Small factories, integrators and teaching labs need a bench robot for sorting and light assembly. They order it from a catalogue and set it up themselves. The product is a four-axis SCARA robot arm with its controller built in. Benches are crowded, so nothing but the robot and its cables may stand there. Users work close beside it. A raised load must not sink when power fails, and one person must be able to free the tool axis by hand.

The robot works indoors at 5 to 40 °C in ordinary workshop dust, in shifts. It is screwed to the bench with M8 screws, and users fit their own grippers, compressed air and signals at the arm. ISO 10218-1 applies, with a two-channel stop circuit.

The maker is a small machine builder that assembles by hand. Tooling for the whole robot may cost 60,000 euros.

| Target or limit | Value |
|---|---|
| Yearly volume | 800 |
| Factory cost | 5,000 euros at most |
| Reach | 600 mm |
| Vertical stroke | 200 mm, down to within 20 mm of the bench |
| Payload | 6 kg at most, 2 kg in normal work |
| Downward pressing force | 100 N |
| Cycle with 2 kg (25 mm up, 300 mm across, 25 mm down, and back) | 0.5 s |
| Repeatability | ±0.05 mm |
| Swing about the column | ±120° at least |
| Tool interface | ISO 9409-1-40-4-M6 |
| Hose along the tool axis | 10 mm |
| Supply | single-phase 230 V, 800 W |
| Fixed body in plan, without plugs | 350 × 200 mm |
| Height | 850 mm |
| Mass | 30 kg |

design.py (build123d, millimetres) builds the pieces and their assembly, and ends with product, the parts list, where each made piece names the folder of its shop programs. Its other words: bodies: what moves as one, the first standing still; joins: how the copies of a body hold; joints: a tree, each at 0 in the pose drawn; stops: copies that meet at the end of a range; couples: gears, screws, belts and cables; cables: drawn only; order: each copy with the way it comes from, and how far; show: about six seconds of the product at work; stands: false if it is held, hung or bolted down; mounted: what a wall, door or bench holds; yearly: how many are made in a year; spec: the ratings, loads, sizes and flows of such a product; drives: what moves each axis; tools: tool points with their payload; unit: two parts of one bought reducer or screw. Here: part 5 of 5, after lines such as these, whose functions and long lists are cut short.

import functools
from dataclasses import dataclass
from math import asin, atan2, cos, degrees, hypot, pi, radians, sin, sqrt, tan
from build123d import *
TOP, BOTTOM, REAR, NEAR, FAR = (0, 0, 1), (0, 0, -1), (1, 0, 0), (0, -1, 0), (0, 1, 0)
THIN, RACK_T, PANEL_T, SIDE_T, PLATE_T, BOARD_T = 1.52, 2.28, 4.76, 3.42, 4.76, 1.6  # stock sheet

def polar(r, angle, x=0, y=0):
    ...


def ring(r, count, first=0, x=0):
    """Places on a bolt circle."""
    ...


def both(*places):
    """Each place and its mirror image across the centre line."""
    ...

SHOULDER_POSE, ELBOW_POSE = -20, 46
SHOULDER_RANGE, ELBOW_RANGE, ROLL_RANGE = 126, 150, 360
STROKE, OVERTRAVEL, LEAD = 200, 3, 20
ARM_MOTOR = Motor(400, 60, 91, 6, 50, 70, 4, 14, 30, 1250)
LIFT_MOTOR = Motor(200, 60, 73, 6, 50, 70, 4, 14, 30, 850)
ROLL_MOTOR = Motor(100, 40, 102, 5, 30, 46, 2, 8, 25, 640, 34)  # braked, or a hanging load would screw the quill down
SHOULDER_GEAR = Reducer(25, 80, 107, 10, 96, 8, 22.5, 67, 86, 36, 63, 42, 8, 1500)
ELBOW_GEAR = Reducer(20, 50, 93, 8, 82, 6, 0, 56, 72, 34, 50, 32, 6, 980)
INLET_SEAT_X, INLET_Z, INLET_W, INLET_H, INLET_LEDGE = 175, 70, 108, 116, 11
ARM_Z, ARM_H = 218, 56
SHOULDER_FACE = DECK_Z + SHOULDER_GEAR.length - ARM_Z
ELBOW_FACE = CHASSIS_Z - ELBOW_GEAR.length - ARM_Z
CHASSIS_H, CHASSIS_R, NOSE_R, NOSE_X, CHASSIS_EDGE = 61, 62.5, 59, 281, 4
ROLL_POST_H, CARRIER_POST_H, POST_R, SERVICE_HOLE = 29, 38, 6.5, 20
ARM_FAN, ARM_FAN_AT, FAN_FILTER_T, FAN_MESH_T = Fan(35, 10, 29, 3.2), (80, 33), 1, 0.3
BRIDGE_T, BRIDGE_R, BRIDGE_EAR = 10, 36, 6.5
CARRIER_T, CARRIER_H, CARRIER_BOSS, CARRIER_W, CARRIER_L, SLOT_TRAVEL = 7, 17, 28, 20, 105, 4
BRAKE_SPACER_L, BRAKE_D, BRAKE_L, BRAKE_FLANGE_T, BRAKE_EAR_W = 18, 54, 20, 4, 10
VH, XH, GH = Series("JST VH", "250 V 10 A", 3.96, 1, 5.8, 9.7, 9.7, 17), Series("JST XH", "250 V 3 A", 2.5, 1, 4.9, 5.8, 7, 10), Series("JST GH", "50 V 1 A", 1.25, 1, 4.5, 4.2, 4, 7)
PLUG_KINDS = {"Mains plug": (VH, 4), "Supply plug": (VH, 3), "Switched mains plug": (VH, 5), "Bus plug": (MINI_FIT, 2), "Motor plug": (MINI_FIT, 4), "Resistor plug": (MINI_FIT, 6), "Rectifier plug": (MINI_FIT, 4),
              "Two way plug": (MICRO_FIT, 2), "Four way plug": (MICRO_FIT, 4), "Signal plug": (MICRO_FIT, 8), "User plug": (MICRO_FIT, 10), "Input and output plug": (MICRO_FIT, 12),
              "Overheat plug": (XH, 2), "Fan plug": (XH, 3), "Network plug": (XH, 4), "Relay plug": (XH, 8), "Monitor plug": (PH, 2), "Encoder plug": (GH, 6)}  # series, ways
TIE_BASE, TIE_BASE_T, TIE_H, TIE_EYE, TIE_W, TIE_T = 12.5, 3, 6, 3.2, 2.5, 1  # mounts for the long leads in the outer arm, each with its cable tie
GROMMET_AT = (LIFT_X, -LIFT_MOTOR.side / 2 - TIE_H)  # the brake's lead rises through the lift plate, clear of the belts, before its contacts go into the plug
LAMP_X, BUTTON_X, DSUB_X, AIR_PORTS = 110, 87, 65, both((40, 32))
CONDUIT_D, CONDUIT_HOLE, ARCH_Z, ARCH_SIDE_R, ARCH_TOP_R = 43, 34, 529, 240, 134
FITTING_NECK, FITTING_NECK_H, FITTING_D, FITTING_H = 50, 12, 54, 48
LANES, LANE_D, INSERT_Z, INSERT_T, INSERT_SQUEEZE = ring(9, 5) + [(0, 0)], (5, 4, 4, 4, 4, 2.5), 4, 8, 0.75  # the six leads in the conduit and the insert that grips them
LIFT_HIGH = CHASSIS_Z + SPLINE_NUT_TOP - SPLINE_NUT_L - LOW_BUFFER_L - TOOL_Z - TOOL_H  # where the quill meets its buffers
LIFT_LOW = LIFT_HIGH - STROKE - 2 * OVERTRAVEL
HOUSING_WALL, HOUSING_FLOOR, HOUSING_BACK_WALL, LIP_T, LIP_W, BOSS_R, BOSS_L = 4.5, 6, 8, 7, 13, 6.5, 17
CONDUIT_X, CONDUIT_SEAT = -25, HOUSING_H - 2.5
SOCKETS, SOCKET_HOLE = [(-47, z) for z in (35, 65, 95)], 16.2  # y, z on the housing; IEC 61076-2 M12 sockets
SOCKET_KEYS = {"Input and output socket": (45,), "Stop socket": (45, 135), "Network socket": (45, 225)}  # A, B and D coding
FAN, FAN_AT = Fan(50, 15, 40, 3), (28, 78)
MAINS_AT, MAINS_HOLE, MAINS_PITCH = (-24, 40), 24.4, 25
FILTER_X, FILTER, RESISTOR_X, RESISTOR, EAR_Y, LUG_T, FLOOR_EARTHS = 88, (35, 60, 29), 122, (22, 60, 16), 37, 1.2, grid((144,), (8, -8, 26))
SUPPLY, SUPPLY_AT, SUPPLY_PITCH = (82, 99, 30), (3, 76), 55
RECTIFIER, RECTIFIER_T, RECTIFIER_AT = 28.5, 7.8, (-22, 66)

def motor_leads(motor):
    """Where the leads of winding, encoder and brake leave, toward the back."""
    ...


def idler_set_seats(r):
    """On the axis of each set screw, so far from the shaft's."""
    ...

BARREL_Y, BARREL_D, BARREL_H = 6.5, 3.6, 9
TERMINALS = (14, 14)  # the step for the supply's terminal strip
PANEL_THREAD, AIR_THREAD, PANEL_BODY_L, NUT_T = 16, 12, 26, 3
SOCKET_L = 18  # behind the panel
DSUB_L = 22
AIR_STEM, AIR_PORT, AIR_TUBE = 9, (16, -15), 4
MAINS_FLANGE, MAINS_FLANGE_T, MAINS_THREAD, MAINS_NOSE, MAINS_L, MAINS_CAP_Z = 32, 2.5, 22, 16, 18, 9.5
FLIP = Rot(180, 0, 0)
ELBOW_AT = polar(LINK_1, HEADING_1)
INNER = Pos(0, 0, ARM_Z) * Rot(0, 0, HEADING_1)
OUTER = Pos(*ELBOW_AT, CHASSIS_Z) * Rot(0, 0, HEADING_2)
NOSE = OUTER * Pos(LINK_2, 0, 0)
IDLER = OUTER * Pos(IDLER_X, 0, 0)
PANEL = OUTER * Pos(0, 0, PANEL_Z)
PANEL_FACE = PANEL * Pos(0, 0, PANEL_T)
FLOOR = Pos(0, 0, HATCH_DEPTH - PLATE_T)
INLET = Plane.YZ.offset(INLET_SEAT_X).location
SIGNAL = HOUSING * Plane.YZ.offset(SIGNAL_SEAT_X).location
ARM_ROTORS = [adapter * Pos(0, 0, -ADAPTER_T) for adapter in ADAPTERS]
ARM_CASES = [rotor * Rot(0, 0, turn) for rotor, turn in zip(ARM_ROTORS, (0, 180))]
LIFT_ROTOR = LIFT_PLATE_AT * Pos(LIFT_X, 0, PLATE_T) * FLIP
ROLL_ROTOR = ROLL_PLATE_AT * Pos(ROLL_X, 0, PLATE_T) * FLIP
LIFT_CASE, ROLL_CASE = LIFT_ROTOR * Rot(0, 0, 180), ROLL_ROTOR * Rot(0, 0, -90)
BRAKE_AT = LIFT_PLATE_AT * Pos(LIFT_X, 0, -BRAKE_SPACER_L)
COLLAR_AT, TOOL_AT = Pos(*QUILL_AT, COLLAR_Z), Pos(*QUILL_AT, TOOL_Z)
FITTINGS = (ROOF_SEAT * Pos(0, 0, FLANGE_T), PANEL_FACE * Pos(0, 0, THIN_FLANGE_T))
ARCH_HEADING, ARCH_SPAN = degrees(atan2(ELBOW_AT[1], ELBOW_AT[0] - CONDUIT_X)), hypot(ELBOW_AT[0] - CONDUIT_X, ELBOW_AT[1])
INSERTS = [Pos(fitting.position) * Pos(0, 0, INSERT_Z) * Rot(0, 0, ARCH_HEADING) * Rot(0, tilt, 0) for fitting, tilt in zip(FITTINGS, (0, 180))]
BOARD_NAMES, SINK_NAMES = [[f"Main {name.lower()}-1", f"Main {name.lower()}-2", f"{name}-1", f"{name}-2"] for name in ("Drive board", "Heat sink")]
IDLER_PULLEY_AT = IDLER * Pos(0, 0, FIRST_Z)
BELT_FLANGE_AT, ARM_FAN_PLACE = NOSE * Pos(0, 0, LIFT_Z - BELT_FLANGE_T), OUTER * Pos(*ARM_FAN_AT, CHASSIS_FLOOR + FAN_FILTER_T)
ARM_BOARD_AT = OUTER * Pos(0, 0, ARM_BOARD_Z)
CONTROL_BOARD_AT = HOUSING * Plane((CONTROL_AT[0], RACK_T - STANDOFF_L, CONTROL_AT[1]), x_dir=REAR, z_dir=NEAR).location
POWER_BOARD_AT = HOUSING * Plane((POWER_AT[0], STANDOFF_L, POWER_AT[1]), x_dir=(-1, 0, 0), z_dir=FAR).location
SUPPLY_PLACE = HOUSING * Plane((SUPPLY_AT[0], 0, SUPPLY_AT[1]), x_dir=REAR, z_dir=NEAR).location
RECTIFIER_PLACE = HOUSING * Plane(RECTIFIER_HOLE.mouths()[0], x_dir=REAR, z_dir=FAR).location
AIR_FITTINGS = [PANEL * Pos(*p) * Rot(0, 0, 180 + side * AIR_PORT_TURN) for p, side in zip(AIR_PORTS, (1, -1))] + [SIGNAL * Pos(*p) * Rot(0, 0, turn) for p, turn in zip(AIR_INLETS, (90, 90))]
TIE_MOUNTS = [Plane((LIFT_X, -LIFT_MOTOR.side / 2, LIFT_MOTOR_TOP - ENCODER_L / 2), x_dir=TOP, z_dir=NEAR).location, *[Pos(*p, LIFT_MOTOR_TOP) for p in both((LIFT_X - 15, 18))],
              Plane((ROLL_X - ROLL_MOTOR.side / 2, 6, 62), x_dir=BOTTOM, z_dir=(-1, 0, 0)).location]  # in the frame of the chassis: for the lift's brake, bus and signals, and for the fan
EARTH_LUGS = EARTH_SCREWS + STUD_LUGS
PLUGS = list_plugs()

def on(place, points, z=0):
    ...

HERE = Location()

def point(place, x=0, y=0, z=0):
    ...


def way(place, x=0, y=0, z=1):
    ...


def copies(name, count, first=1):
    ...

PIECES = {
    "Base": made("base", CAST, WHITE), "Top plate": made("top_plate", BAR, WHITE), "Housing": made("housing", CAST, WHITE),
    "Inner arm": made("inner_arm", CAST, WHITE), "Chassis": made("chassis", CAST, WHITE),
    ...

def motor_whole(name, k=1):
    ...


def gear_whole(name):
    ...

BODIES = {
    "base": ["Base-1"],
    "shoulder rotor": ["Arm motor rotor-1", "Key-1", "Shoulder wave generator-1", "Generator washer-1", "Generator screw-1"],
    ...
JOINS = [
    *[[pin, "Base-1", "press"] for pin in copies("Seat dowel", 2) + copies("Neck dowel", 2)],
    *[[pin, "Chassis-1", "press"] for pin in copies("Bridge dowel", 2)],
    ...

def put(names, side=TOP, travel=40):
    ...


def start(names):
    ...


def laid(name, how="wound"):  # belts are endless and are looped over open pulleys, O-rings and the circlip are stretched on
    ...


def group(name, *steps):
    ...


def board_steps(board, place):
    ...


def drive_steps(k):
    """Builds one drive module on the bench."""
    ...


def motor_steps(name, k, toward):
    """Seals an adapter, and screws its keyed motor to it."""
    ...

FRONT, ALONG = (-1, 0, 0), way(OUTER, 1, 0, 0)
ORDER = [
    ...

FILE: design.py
    group("shoulder", start("Top plate-1"), motor_steps("Shoulder", 1, TOP), put("@shoulder motor", BOTTOM, 50), put("Shoulder face ring-1", TOP, 20), put(gear_whole("Shoulder")),
          put("Generator washer-1"), put("Generator screw-1"), put("Shoulder stop-1"), put(copies("Shoulder gear screw", 8), TOP, 60)),
    put("@shoulder", TOP, 190), put(copies("Top plate screw", 8)),
    group("inner arm", start("Inner arm-1"), put(copies("Stop pad", 2), BOTTOM, 45), put(copies("Stop pad screw", 2)), put("Elbow stop-1"), put(copies("Elbow stop screw", 2), BOTTOM, 60), put("Elbow bumper-1")),
    put("Output ring-1", TOP, 20), put("@inner arm", TOP, 70), put(copies("Shoulder hub screw", 8)), put("Shoulder cap-1"), put(copies("Cap screw", 4)),
    group("housing", start("Housing-1"),
          group("rack", start("Rack-1"), put(copies("Rack nut", 3), TOP, 130), put(copies("Standoff", 4), FAR, 30), put(copies("Standoff", 8, 5), NEAR, 15),
                put(["Rectifier stud-1", *copies("Earth stud", 2), *copies("Earth stud", 2, 5)], NEAR, 20), put("Earth stud-7", FAR, 20), put("Earth lug-12", NEAR, 30), put("Earth nut-7", NEAR, 30),
                put("Logic supply-1", NEAR), put(copies("Supply screw", 2), FAR, 30), put(["Earth lug-7", *copies("Earth lug", 2, 10), "Rectifier-1"], FAR, 30),
                put(["Earth nut-2", *copies("Earth nut", 2, 5), "Rectifier nut-1"], FAR, 30)),
          {"put": ["@rack"], "path": [[0, 0, LIP_W - HOUSING_FLOOR + 1], [0, 120, 0]]}, put(copies("Rack screw", 3), BOTTOM, 20),
          group("control board", *board_steps("Control board-1", CONTROL_BOARD_AT)), put("@control board", NEAR, 90), put(copies("Board screw", 4), NEAR, 90),
          group("relay board", *board_steps("Relay board-1", POWER_BOARD_AT)), put("@relay board", FAR, 90), put(copies("Board screw", 4, 5), FAR, 90),
          group("power board", *board_steps("Power board-1", POWER_BOARD_AT)), put("@power board", FAR, 90), put(copies("Board screw", 4, 9), FAR, 90),
          group("signal panel", start("Signal panel-1"), put("Earth stud-8", REAR, 15), put([f"{name}-1" for name in SOCKET_KEYS], REAR, 25), put(copies("Panel nut", 3, 3), FRONT, 25), put("Fan-1", FRONT, 20), put(copies("Fan screw", 4), REAR, 15),
                put(["Air fitting-3", "Release ring-3"], FRONT, 20), put(["Air fitting-4", "Release ring-4"], FRONT, 20), put(copies("Air nut", 2, 3), REAR, 15),
                put("Earth lug-13", FRONT, 15), put("Earth nut-8", FRONT, 15)),
          put("@signal panel", REAR), put(copies("Signal panel screw", 4), REAR, 15)),
    put("@housing"), *[put([f"Neck screw-{k}", f"Neck washer-{k}"], BOTTOM, 300) for k in (1, 2, 3, 4)],
    group("floor", start("Floor plate-1"), drive_steps(1), put("@drive 1"), put(copies("Heat sink screw", 2), BOTTOM, 20),
          put(["Line filter-1", "Braking resistor-1", *copies("Earth lug", 3)]), put(copies("Ear screw", 4) + copies("Earth screw", 3))),
    # The floor plate's leads go up with it: those for the housing through the neck, those for the inlet panel out of its opening.
    put("@floor", BOTTOM, 130), put(copies("Floor screw", 6), BOTTOM, 20), put("Earth lug-6", FAR, 80), put("Earth nut-1", FAR, 80),
    # The inlet panel is held behind that opening, and takes its earth leads first, then live and neutral.
    group("inlet", start("Inlet panel-1"), put("Intake filter-1", FRONT, 10), put(copies("Mains inlet nut", 4), FRONT, 10), put("Earth stud-4", REAR, 15),
          put("Mains inlet-1", REAR), put(copies("Mains inlet screw", 4), REAR, 25), put("Mains cap-1", REAR, 20), put("Earth lug-9", FRONT, 15), put("Earth nut-4", FRONT, 15)),
    put("@inlet", REAR, 60), put(copies("Inlet panel screw", 4), REAR),
    group("outer arm", start("Chassis-1"), put(copies("Bridge dowel", 2)),
          put("Fan filter-1", TOP, 70), put("Arm fan-1", TOP, 70), put(copies("Arm fan screw", 4), TOP, 70),
          motor_steps("Elbow", 2, BOTTOM), put("@elbow motor", TOP, 80), put("Elbow face ring-1", BOTTOM, 20), put(gear_whole("Elbow"), BOTTOM),
          put("Generator washer-2", BOTTOM), put("Generator screw-2", BOTTOM), put(copies("Elbow gear screw", 6), TOP, 130), put("Output ring-2", BOTTOM, 20),
          put(["Spline nut ring-1", "Spline nut-1"], BOTTOM, 50), put(copies("Spline ring screw", 6), BOTTOM), put("Lower buffer-1", BOTTOM, 20),
          group("countershaft", start("Carrier-1"), put(["Bearing outer ring-1", "Bearing inner ring-1"], BOTTOM, 15), put("Bearing spacer-1", TOP, 15), put(["Bearing outer ring-2", "Bearing inner ring-2"], TOP, 15),
                put("Countershaft-1", BOTTOM, 25), put("End washer-1"), put("End screw-1"), put("Countershaft pulley-1", BOTTOM, 20), put("Pulley washer-1", BOTTOM), put("Pulley screw-1", BOTTOM),
                *[put(f"Countershaft set screw-{k}", way(IDLER_PULLEY_AT * seat), 35) for k, seat in enumerate(idler_set_seats(0), 1)]),
          put("@countershaft", TOP, 70), put("Spline pulley-1", TOP, 50), put(copies("Spline pulley screw", 6)), laid("Second roll belt-1"), laid("First roll belt-1"), put(copies("Carrier washer", 2)), put(copies("Carrier screw", 2)),
          group("roll motor", start("Roll plate-1"), put(motor_whole("Roll")), put(copies("Roll motor screw", 2), TOP, 120), put("Tie mount-4", way(OUTER * TIE_MOUNTS[3]), 20), put("Roll motor pulley-1", BOTTOM, 30), put("Roll set screw-1", ALONG, 10),
                drive_steps(2), put("@drive 2", TOP, 90), drive_steps(3), put("@drive 3", TOP, 90), put(copies("Heat sink screw", 4, 3), BOTTOM, 20)),
          put("@roll motor", TOP, 120), put(copies("Plate washer", 4), TOP, 100), put(copies("Plate screw", 4), TOP, 100),
          # The lift belt goes round its motor pulley before spacers and brake shut it in; with the plate slid to the end of its slots the quill is lowered through the slack loop, and the plate is then drawn back and screwed down.
          group("lift motor", start(motor_whole("Lift")), put("Key-3", way(LIFT_ROTOR, -1, 0, 0), 10), put("Lift plate-1", BOTTOM), put("Grommet-1", TOP, 15), put("Lift motor pulley-1", BOTTOM, 30), put("Lift set screw-1", ALONG, 10),
                laid("Lift belt-1"), put(copies("Lift motor screw", 4), TOP, 90), put(copies("Brake spacer", 4), BOTTOM, 20), put(["Brake-1", "Brake disc-1"], BOTTOM, 30), put(copies("Brake screw", 4), BOTTOM, 30),
                put("Tie mount-1", way(OUTER * TIE_MOUNTS[0]), 20), put(copies("Tie mount", 2, 2), TOP, 20), drive_steps(4), put("@drive 4", TOP, 90), put(copies("Heat sink screw", 2, 7), BOTTOM, 20)),
          put("@lift motor", TOP, 120),
          group("quill", start(["Quill-1", "Screw nut-1", "Screw nut ring-1"]), put("Bridge-1", BOTTOM, 210), put(copies("Screw ring screw", 6), TOP, 50),
                put("Screw pulley-1", BOTTOM, 200), put("Belt flange-1", BOTTOM, 200), put(copies("Screw pulley screw", 6), BOTTOM), put("Upper buffer-1", TOP, 200)),
          put("@quill", TOP, 200), put(copies("Bridge screw", 4)),
          put(copies("Plate washer", 4, 5), TOP, 90), put(copies("Plate screw", 4, 5), TOP, 90),
          put(copies("Lower post", 4), TOP, 110), group("arm board", *board_steps("Arm board-1", ARM_BOARD_AT)), put("@arm board"), put(copies("Post ring", 4)), put(copies("Upper post", 4))),
    put("@outer arm", TOP, 160), put(copies("Elbow hub screw", 8), BOTTOM), {"put": ["Arm lid-1"], "path": [[0, 0, -4], way(INNER, 60, 0, 0), [0, 0, -250]]}, put(copies("Lid screw", 6), BOTTOM, 15),
    group("user panel", start("User panel-1"), put(copies("Arm flange nut", 4), BOTTOM, 10), put("Earth stud-3", TOP, 15), put("Earth lug-8", BOTTOM, 15), put("Earth nut-3", BOTTOM, 15),
          put(["Lamp-1", "Lamp lens-1"]), put(["Brake button-1", "User socket-1"]), put(copies("Panel nut", 2), BOTTOM, 30), put(copies("Screwlock", 2)),
          put(["Air fitting-1", "Release ring-1"], BOTTOM, 20), put(["Air fitting-2", "Release ring-2"], BOTTOM, 20), put(copies("Air nut", 2))),
    put("@user panel"), put(copies("User panel screw", 4)),
    put("Nut cover-1", BOTTOM, 140), put(copies("Nut cover screw", 4), BOTTOM), put("Stop collar-1"), laid("Circlip-1", "opened"), put("Tool flange-1", BOTTOM), put(copies("Clamp screw", 2), NEAR, 30), put("Tool set screw-1", FAR, 15),
    # The loom comes made up in its conduit. Its arm end is plugged in and gripped first; the cover is threaded over its free end, which then goes into the housing.
    put("Arm flange-1"), put(copies("Arm flange screw", 4)), put("Conduit fitting-2"), put("Cable insert-2", TOP, 55),
    put(copies("Earth lug", 2, 4), TOP, 90), put(copies("Earth screw", 2, 4), TOP, 90), put("Cover-1", TOP, 250), put(copies("Cover screw", 4), TOP, 130),
    put("Housing flange-1"), put(copies("Housing flange screw", 4)), put("Conduit fitting-1"), put("Cable insert-1", TOP, 55),
    # Each side panel takes its earth lead while it stands beside its opening.
    *[step for k, name, out, inward in ((1, "Near", NEAR, FAR), (2, "Far", FAR, NEAR)) for step in (
        group(f"{name.lower()} panel", start(f"{name} side panel-1"), *[put(f"{piece}-{before + k}", inward, 15) for piece, before in (("Weld stud", 0), ("Stud washer", 0), ("Earth lug", 13), ("Earth nut", 8))]),
        put(f"@{name.lower()} panel", out, 100))],
    put(copies("Side panel screw", 6), NEAR, 20), put(copies("Side panel screw", 6, 7), FAR, 20),
]

BEND = 3.5  # bend radius in cable diameters


def plug(board, role, across=0):
    _, kind, place = PLUGS[board, role]
    return place * Pos(across, 0, PLUG_KINDS[kind][0].mated)


def drive(k, role):
    return plug(BOARD_NAMES[k - 1], role)


def motor_lead(case, motor, k):
    return case * Pos(*motor_leads(motor)[k]) * FLIP


def air_port(k):
    return AIR_FITTINGS[k] * Pos(AIR_PORT[0], 0, AIR_PORT[1]) * Rot(0, 90, 0)


def lane(k, end):
    """Where a lead leaves the insert in the housing (0) or in the outer arm (1)."""
    return INSERTS[end] * Pos(*LANES[k]) * (FLIP if end == 0 else HERE)


def tied(k, aside=0, reach=11):
    """The two corners between which a lead runs straight through a tie."""
    return [point(TIE_MOUNTS[k], x, aside, TIE_H) for x in (-reach, reach)]


def run(body, d, start, out, corners, back, end):
    """From one mouth to another: so far straight out, round the corners, and so far straight in."""
    frame = OUTER if body == "outer arm" else HERE
    stations = [Vector(p) for p in (point(start), point(start, z=out), *[point(frame, *corner) for corner in corners], point(end, z=back), point(end))]
    through = [(stations[0], Vector(way(start)))]
    for before, corner, after in zip(stations, stations[1:], stations[2:]):
        coming, going = (corner - before).normalized(), (after - corner).normalized()
        half = radians(coming.get_angle(going)) / 2
        through.append((corner - coming * BEND * d * tan(half), coming))
        if half > 0.4:
            through.append((corner + (going - coming).normalized() * BEND * d * (1 / cos(half) - 1), (coming + going).normalized()))
        through.append((corner + going * BEND * d * tan(half), going))
    through.append((stations[-1], Vector(way(end, z=-1))))
    return [[body, [round(v, 2) for v in p], [round(v, 4) for v in heading]] for p, heading in through]


def arch(offset=(0, 0)):
    """A basket arch from the housing to the elbow, which swings with the inner arm."""
    frame = Pos(CONDUIT_X, 0, ARCH_Z) * Rot(0, 0, ARCH_HEADING)
    knee = degrees(pi / 2 - asin((ARCH_SIDE_R - ARCH_SPAN / 2) / (ARCH_SIDE_R - ARCH_TOP_R)))
    crown = (ARCH_SPAN / 2, (ARCH_SIDE_R - ARCH_TOP_R) * sin(radians(knee)))
    arcs = [(0, ARCH_SIDE_R, (ARCH_SIDE_R, 0)), *[(angle, ARCH_TOP_R, crown) for angle in (knee, 60, 90, 120, 180 - knee)], (180, ARCH_SIDE_R, (ARCH_SPAN - ARCH_SIDE_R, 0))]
    through = []
    for angle, r, centre in arcs:
        x, z = polar(r - offset[0], 180 - angle, *centre)
        body = {0: "base", 180: "outer arm"}.get(angle, "inner arm")
        through.append([body, point(frame, x, offset[1], z), way(frame, sin(radians(angle)), 0, cos(radians(angle)))])
    return through


def cable(body, d, *route, finish="black rubber"):
    return {"d": d, "finish": finish, "through": run(body, d, *route)}


def trunk(k, in_housing, in_arm, finish="black rubber"):
    """One of the leads that pass through the conduit."""
    d = LANE_D[k]
    return {"d": d, "finish": finish, "through": run("base", d, *in_housing, lane(k, 0)) + arch(LANES[k]) + run("outer arm", d, lane(k, 1), *in_arm)}


CONTROL, RELAYS, POWER, HUB = "Control board-1", "Relay board-1", "Power board-1", "Arm board-1"
MAINS_PINS = [INLET * Pos(*MAINS_AT, THIN - MAINS_L) * Pos(*p) * FLIP for p in ring(5.5, 3, 90)]
FILTER_LIVE, FILTER_NEUTRAL, FILTER_OUT = on(FLOOR, [(FILTER_X - 6, -20), (FILTER_X + 6, -20), (FILTER_X, 20)], PLATE_T + FILTER[2])
RESISTOR_LEAD, CUT_OUT_LEAD = on(FLOOR, both((RESISTOR_X, 20)), PLATE_T + RESISTOR[2])
RECTIFIER_IN, RECTIFIER_OUT = on(RECTIFIER_PLACE, both((0, 9)), RECTIFIER_T)
LUG_LEADS = [lug * Pos(0, BARREL_Y, BARREL_H) for lug in EARTH_LUGS]
SUPPLY_IN, SUPPLY_OUT = on(SUPPLY_PLACE, [(x, (SUPPLY[1] - TERMINALS[0]) / 2) for x in (-15, 15)], SUPPLY[2] - TERMINALS[1])
FAN_LEADS = [SIGNAL * Pos(*FAN_AT, -FAN.t) * Pos(x, FAN.side / 2 - 2) * FLIP for x in (-13.5, -16)]
ARM_FAN_LEADS = [ARM_FAN_PLACE * Pos(-ARM_FAN.side / 2, y, ARM_FAN.t - 2) * Rot(0, -90, 0) for y in (-11, -9)]
SOCKET_LEADS = [p * FLIP for p in on(SIGNAL, SOCKETS, THIN - SOCKET_L)]
BRAKE_LEAD = BRAKE_AT * Pos(0, -BRAKE_D / 2, -BRAKE_FLANGE_T) * Rot(90, 0, 0)
LAMP_LEAD, BUTTON_LEAD = [p * FLIP for p in on(PANEL, [(LAMP_X, 0), (BUTTON_X, 0)], -PANEL_BODY_L)]
DSUB_LEAD = PANEL_FACE * Pos(DSUB_X, 0, -DSUB_L) * FLIP
EARTH, AIR_LINE = "#9bbf30 rubber", "#7fb0e0 plastic"

TETHER_X, TETHER_R, TETHER_Z = 191, 8, 11
TETHER = [(INLET_SEAT_X + THIN + MAINS_FLANGE_T, MAINS_AT[1] - MAINS_FLANGE / 2 + 1, (0.3, -0.95)), (TETHER_X - TETHER_R, TETHER_Z, (0, -1)), (TETHER_X, TETHER_Z - TETHER_R, (1, 0)),
          (TETHER_X + TETHER_R, TETHER_Z, (0, 1)), (TETHER_X + TETHER_R - 2, MAINS_AT[1] - 14, (-0.2, 0.98))]

# Rails
#   230 V AC, 7 A at 800 W (a plain bridge has a power factor near 0.55): mains inlet, 10 A line filter, then the T10A ceramic 5 x 20 fuse on the relay board.
#   Earth: inlet to floor plate; from there to the inlet panel and the rack; from the rack to the signal panel and both side panels, and through the conduit to the lift plate and the user panel.
#     Each lead has a screw or stud of its own, and those to a plate that comes off are long enough to lay it aside: at the inlet, 250 mm against the 180 mm of live and neutral.
#     Base, housing, chassis and motors are bonded to these plates by bare seats. The inner arm holds no lead, and has no earth lead.
#   325 V DC, 2.4 A (9 A peak): two force-guided relays on the relay board, the rectifier on the rack, then the power board's 1410 uF; its chopper feeds the braking resistor.
#     The relay board reports to the control board that both relays have opened, and passes on the power board's word that the bus has passed 250 V and stays between 195 and 412 V. The resistor's thermal cut-out drops the live relay.
#   24 V DC, 2.1 A: logic supply to the control board, and from there by the signal leads to every drive; 15 V, 5 V and 3.3 V are made on the boards.
#   The user's 24 V, isolated: from outside by the rear socket, or 0.25 A from a converter on the control board. It feeds the inputs and outputs only.
#   3.6 V: the lithium cell on the control board keeps the encoders' turn counts, by the signal and encoder leads.
# Loads and inputs
#   Shoulder motor (400 W, 2.8 A, 8.4 A peak) and encoder: main drive board 1 in the base, which has its own bus and signal leads through the neck. It trips at 11.4 A.
#   Elbow motor (400 W) and encoder: main drive board 2. Roll motor (100 W), encoder and brake: drive board 1. Lift motor (200 W), encoder and brake: drive board 2. These two trip at 6.5 A.
#   The three in the outer arm hang on the arm board, which one bus lead and one signal lead reach through the conduit; lamp, brake button and the arm's fan plug into it.
#   Stop button: two channels at the middle rear socket. At a stop the drives brake first. After 0.2 s, by a timer of its own on the control board,
#     each channel drops the coil of one mains relay, and either cuts the gate supplies and both holding brakes, which fall in within about 20 ms against a 47 V clamp.
#   With the gate supplies, at a stop or when the mains fails, a relay on each main drive falls and closes the windings through resistors: the dynamic brake of shoulder and elbow.
#   The brake button lifts both holding brakes from the plain 24 V, in a stop too.
#   Housing fan: control board. Four inputs and four outputs at the lowest rear socket, and as many at the user socket, by way of the conduit and the arm board.
#   Two air lines run from the rear panel to the user panel.
CABLES = [
    {"d": CONDUIT_D, "finish": "black plastic", "through": [["base", point(FITTINGS[0], z=FITTING_H - 8), TOP], *arch(), ["outer arm", point(FITTINGS[1], z=FITTING_H - 8), BOTTOM]]},  # corrugated conduit, drawn smooth and swinging with the inner arm
    {"d": 2, "finish": "light grey plastic", "through": [["base", [x, MAINS_AT[0], z], [dx, 0, dz]] for x, z, (dx, dz) in TETHER]},  # cord of the mains cap
    trunk(0, (plug(POWER, "arm"), 36, [], 15), (5, [], 5, plug(HUB, "bus in"))),  # arm bus
    trunk(1, (plug(CONTROL, "arm"), 30, [], 20), (4, [], 4, plug(HUB, "signal in"))),  # arm signals
    trunk(2, (plug(CONTROL, "user"), 17, [(32, -23, 436)], 23), (2, [], 2, plug(HUB, "user in"))),  # user signals
    trunk(3, (air_port(2), 8, [(152, -33, 383)], 23), (10, [], 14, air_port(0)), AIR_LINE),  # first air line
    trunk(4, (air_port(3), 13, [(-24, 7, 460)], 3), (10, [], 6, air_port(1)), AIR_LINE),  # second air line
    trunk(5, (LUG_LEADS[6], 14, [(-23, 5, 430)], 4), (6, [(35, 18, 156), (108, 30, 108)], 7, LUG_LEADS[3]), EARTH),  # earth from rack to lift plate
    cable("base", 2.5, MAINS_PINS[0], 20, [(132, -30, 100), (82, -26, 100)], 30, FILTER_LIVE, finish="brown rubber"),  # live to filter
    cable("base", 2.5, MAINS_PINS[1], 12, [(141, -40, 100), (96, -36, 100)], 14, FILTER_NEUTRAL, finish="blue rubber"),  # neutral to filter
    cable("base", 5, FILTER_OUT, 6, [(169, 20, 290)], 59, plug(RELAYS, "mains")),  # filter to relay board
    cable("base", 2.5, MAINS_PINS[2], 14, [(153, -17, 141), (136, -6, 140)], 60, LUG_LEADS[1], finish=EARTH),  # earth from inlet to floor plate
    cable("base", 2.5, LUG_LEADS[0], 60, [(140, 2, 160), (110, 2, 150), (106, 2, 90), (82, 2, 90), (86, 0, 140), (119, 2, 199), (136, 8, 295)], 12, LUG_LEADS[5], finish=EARTH),  # earth from floor plate to rack
    cable("base", 2.5, LUG_LEADS[2], 67, [(141, 32, 140), (157, 44, 140)], 18, LUG_LEADS[8], finish=EARTH),  # earth from floor plate to inlet panel
    cable("base", 2.5, LUG_LEADS[9], 20, [(-64, 32, 302), (-62, 40, 372)], 18, LUG_LEADS[14], finish=EARTH),  # earth from rack to far panel
    cable("base", 2.5, LUG_LEADS[10], 48, [(120, 60, 372), (168, 56, 372)], 14, LUG_LEADS[12], finish=EARTH),  # earth from rack to signal panel
    cable("base", 2.5, LUG_LEADS[11], 36, [(20, -45, 385), (-20, -48, 385)], 16, LUG_LEADS[13], finish=EARTH),  # earth from rack to near panel
    cable("outer arm", 2.5, LUG_LEADS[4], 6, [], 6, LUG_LEADS[7], finish=EARTH),  # earth from lift plate to user panel
    cable("base", 3, RESISTOR_LEAD, 39, [(139, 12, 287), (94, 49, 349)], 12, plug(POWER, "resistor")),  # braking resistor
    cable("base", 2.5, CUT_OUT_LEAD, 140, [(145, 42, 348)], 16, plug(RELAYS, "overheat")),  # its thermal cut-out
    cable("base", 4, plug(RELAYS, "rectifier"), 14, [(88, 62, 363)], 45, RECTIFIER_IN),  # mains to rectifier
    cable("base", 4, plug(POWER, "rectifier"), 19, [], 45, RECTIFIER_OUT),  # rectifier to capacitors
    cable("base", 4, drive(1, "bus"), 8, [(114, 8, 186), (148, 8, 269), (140, 19, 292)], 24, plug(POWER, "shoulder")),  # shoulder bus
    cable("base", 3, drive(1, "signal"), 7, [(113, -7, 190), (137, -20, 291), (118, -40, 310)], 9, plug(CONTROL, "shoulder")),  # shoulder signals
    cable("base", 4, drive(1, "motor"), 16, [(42, 48, 138), (36, 46, 66), (8, 38, 66)], 30, motor_lead(ARM_CASES[0], ARM_MOTOR, 0)),  # shoulder motor
    cable("base", 3, drive(1, "encoder"), 14, [(34, -44, 128), (28, -38, 84), (-8, 10, 78)], 20, motor_lead(ARM_CASES[0], ARM_MOTOR, 1)),  # shoulder encoder
    cable("base", 4, plug(RELAYS, "supply"), 27, [(83, 16, 419)], 27, SUPPLY_IN),  # mains to 24 V supply
    cable("base", 3, SUPPLY_OUT, 11, [], 16, plug(CONTROL, "supply")),  # 24 V to control board
    cable("base", 3, plug(CONTROL, "relay"), 34, [(91, -13, 424)], 36, plug(RELAYS, "relay")),  # relay coils and their reports
    cable("base", 2, plug(POWER, "monitor"), 12, [], 12, plug(RELAYS, "monitor")),  # bus monitor
    cable("base", 1.5, plug(CONTROL, "fan"), 8, [(164, -17, 385)], 5, FAN_LEADS[0], finish="red rubber"),  # fan, plus
    cable("base", 1.5, plug(CONTROL, "fan", -XH.pitch), 8, [(166, -12, 379)], 4, FAN_LEADS[1]),  # fan, minus
    cable("base", 3, plug(CONTROL, "network"), 7, [], 8, SOCKET_LEADS[2]),  # network
    cable("base", 3, plug(CONTROL, "stop"), 10, [], 7, SOCKET_LEADS[1]),  # stop circuit
    cable("base", 4, plug(CONTROL, "io"), 10, [], 9, SOCKET_LEADS[0]),  # inputs and outputs
    cable("outer arm", 4, drive(2, "motor"), 29, [(40, 41, 160)], 14, motor_lead(ARM_CASES[1], ARM_MOTOR, 0)),  # elbow motor
    cable("outer arm", 3, drive(2, "encoder"), 13, [(61, 39, 149)], 7, motor_lead(ARM_CASES[1], ARM_MOTOR, 1)),  # elbow encoder
    cable("outer arm", 4, drive(3, "motor"), 10, [], 72, motor_lead(ROLL_CASE, ROLL_MOTOR, 0)),  # roll motor
    cable("outer arm", 3, drive(3, "encoder"), 9, [], 24, motor_lead(ROLL_CASE, ROLL_MOTOR, 1)),  # roll encoder
    cable("outer arm", 2, drive(3, "brake"), 7, [(61, -15, 125)], 5, motor_lead(ROLL_CASE, ROLL_MOTOR, 2)),  # roll brake
    cable("outer arm", 4, drive(4, "motor"), 33, [], 16, motor_lead(LIFT_CASE, LIFT_MOTOR, 0)),  # lift motor
    cable("outer arm", 3, drive(4, "encoder"), 12, [], 10, motor_lead(LIFT_CASE, LIFT_MOTOR, 1)),  # lift encoder
    cable("outer arm", 2, BRAKE_LEAD, -GROMMET_AT[1] - BRAKE_D / 2, [(*GROMMET_AT, 160)], 20, drive(4, "brake")),  # lift brake
    cable("outer arm", 3, plug(HUB, "elbow bus"), 12, [(39, 21, 161)], 12, drive(2, "bus")),  # elbow bus
    cable("outer arm", 3, plug(HUB, "roll bus"), 12, [(24, -16, 160)], 13, drive(3, "bus")),  # roll bus
    cable("outer arm", 3, plug(HUB, "lift bus"), 34, [(32, 19, 166), (88, 25, 162), *tied(1)], 17, drive(4, "bus")),  # lift bus
    cable("outer arm", 3, plug(HUB, "elbow signal"), 10, [(37, 2, 159)], 12, drive(2, "signal")),  # elbow signals
    cable("outer arm", 3, plug(HUB, "roll signal"), 15, [], 21, drive(3, "signal")),  # roll signals
    cable("outer arm", 3, plug(HUB, "lift signal"), 9, [(41, -21, 159), (74, -30, 152), *tied(2)], 15, drive(4, "signal")),  # lift signals
    cable("outer arm", 3, plug(HUB, "user out"), 12, [(30, -4, 154)], 13, DSUB_LEAD),  # user socket
    cable("outer arm", 2, plug(HUB, "panel", -1.5), 3, [(32, -28, 156)], 9, LAMP_LEAD),  # lamp
    cable("outer arm", 2, plug(HUB, "panel", 1.5), 9, [], 9, BUTTON_LEAD),  # brake button
    cable("outer arm", 1.5, plug(HUB, "fan"), 18, [(53, -13, 130), (48, -3, 96), *tied(3, 0.8), (46, 14, 38)], 13, ARM_FAN_LEADS[0], finish="red rubber"),  # arm fan, plus
    cable("outer arm", 1.5, plug(HUB, "fan", -XH.pitch), 12, [(52, -9, 129), (48, 1, 96), *tied(3, -0.8), (46, 18, 38)], 13, ARM_FAN_LEADS[1]),  # arm fan, minus
]

product = {
    "name": "Four-axis SCARA robot with built-in controller, 600 mm, 6 kg",
    "yearly": 800,
    "pieces": PIECES,
    "bodies": BODIES,
    "joins": JOINS,
    # The hinges' ranges are the controller's. It also keeps the folded outer arm off the housing, which the two ranges together would let it reach:
    # it holds the elbow to 145 deg beside the housing's front corners. When both fold the same way, that limit falls evenly from 145 deg at a shoulder angle of 60 deg
    # to 95 deg at the shoulder's end. This leaves 70 mm behind the rear sockets for mated M12 plugs and the bend of their cables, and 80 mm behind the mains inlet.
    "joints": [
        {"name": "shoulder", "type": "hinge", "on": "base", "moves": "inner arm", "at": [0, 0, ARM_Z + SHOULDER_FACE], "axis": TOP, "range": [-SHOULDER_RANGE - SHOULDER_POSE, SHOULDER_RANGE - SHOULDER_POSE]},
        {"name": "elbow", "type": "hinge", "on": "inner arm", "moves": "outer arm", "at": [*ELBOW_AT, ARM_Z + ELBOW_FACE], "axis": TOP, "range": [-ELBOW_RANGE - ELBOW_POSE, ELBOW_RANGE - ELBOW_POSE]},
        {"name": "roll", "type": "hinge", "on": "outer arm", "moves": "spline nut", "at": point(NOSE), "axis": TOP, "range": [-ROLL_RANGE, ROLL_RANGE]},
        {"name": "lift", "type": "slide", "on": "spline nut", "moves": "quill", "at": point(NOSE), "axis": TOP, "range": [LIFT_LOW, LIFT_HIGH]},  # buffer to buffer; the controller uses the stroke
        {"name": "shoulder rotor", "type": "hinge", "on": "base", "moves": "shoulder rotor", "at": point(ARM_ROTORS[0]), "axis": TOP},
        {"name": "elbow rotor", "type": "hinge", "on": "outer arm", "moves": "elbow rotor", "at": point(ARM_ROTORS[1]), "axis": TOP},
        {"name": "screw nut", "type": "hinge", "on": "outer arm", "moves": "screw nut", "at": point(NOSE, z=CHASSIS_H + BRIDGE_T), "axis": TOP},
        {"name": "lift rotor", "type": "hinge", "on": "outer arm", "moves": "lift rotor", "at": point(LIFT_ROTOR), "axis": TOP},
        {"name": "countershaft", "type": "hinge", "on": "outer arm", "moves": "countershaft", "at": point(IDLER, z=CARRIER_POST_H + CARRIER_H / 2), "axis": TOP},
        {"name": "roll rotor", "type": "hinge", "on": "outer arm", "moves": "roll rotor", "at": point(ROLL_ROTOR), "axis": TOP},
    ],
    "couples": [
        {"follows": "shoulder rotor", "drive": "shoulder", "ratio": -SHOULDER_GEAR.ratio, "between": ["Shoulder wave generator-1", "Shoulder flexspline-1"], "unit": True},
        {"follows": "elbow rotor", "drive": "elbow", "ratio": ELBOW_GEAR.ratio, "between": ["Elbow wave generator-1", "Elbow flexspline-1"], "unit": True},
        # The screw nut also turns once with each turn of the roll, so that the quill keeps its height; only its share of the lift is coupled
        {"follows": "screw nut", "drive": "lift", "ratio": -360 / LEAD, "between": ["Screw nut-1", "Quill-1"], "unit": True},
        {"follows": "lift rotor", "drive": "screw nut", "between": ["Lift motor pulley-1", "Screw pulley-1"], "belt": "Lift belt-1"},
        {"follows": "countershaft", "drive": "roll", "between": ["Countershaft-1", "Spline pulley-1"], "belt": "Second roll belt-1"},
        {"follows": "roll rotor", "drive": "countershaft", "between": ["Roll motor pulley-1", "Countershaft pulley-1"], "belt": "First roll belt-1"},
    ],
    "stops": [
        {"joint": "lift", "at": LIFT_HIGH, "between": ["Tool flange-1", "Lower buffer-1"]},
        {"joint": "lift", "at": LIFT_LOW, "between": ["Stop collar-1", "Upper buffer-1"]},
    ],

    # Shoulder and elbow are rated by their reducers. Lift: 0.64 N m x 1.5 on a 20 mm lead at 85%. Roll: 0.32 N m x 14.6 at 90%.
    # Every motor runs at about 5000 rpm at full speed. The lift's brake holds 280 N and the roll's 4.7 N m; quill and payload ask 67 N and 0.2 N m.
    "drives": [
        {"joint": "shoulder", "by": ["Arm motor stator-1", "Arm motor rotor-1"], "rated": 70, "peak": 178, "speed": 375},
        {"joint": "elbow", "by": ["Arm motor stator-2", "Arm motor rotor-2"], "rated": 33, "peak": 73, "speed": 600},
        {"joint": "lift", "by": ["Lift motor stator-1", "Lift motor rotor-1"], "rated": 250, "peak": 750, "speed": 1100, "brake": True, "with": "roll"},
        {"joint": "roll", "by": ["Roll motor stator-1", "Roll motor rotor-1"], "rated": 4.2, "peak": 12, "speed": 2000, "brake": True},
    ],
    "tools": [{"on": "Tool flange-1", "at": point(TOOL_AT), "payload_kg": 6}],
    "cables": CABLES,
    "order": ORDER,
    "show": [
        {"move": {"shoulder": 70, "elbow": 20, "lift": 40}, "seconds": 1},
        {"move": {"lift": -120}, "seconds": 0.6},
        {"move": {"lift": 40}, "seconds": 0.6},
        {"move": {"shoulder": -30, "elbow": -110, "roll": 270}, "seconds": 1.4},
        {"move": {"lift": -120}, "seconds": 0.6},
        {"move": {"lift": 40}, "seconds": 0.6},
        {"move": {"shoulder": 0, "elbow": 0, "roll": 0, "lift": 0}, "seconds": 1.2},
    ],
    "stands": False,
    "mounted": ["Base-1"],  # by the user's four M8 screws and two dowels
    "spec": {
        "grams": 25000,
        "volts": 230,
        "watts": 800,
        "mates": [["Tool flange-1", "PCD 40"]],
        "loads": [{"on": "Tool flange-1", "newtons": 100, "way": TOP, "at": point(TOOL_AT)}, {"on": "Tool flange-1", "newtons": 60, "way": BOTTOM, "at": point(TOOL_AT)}],  # pressing, and the payload
    },
}
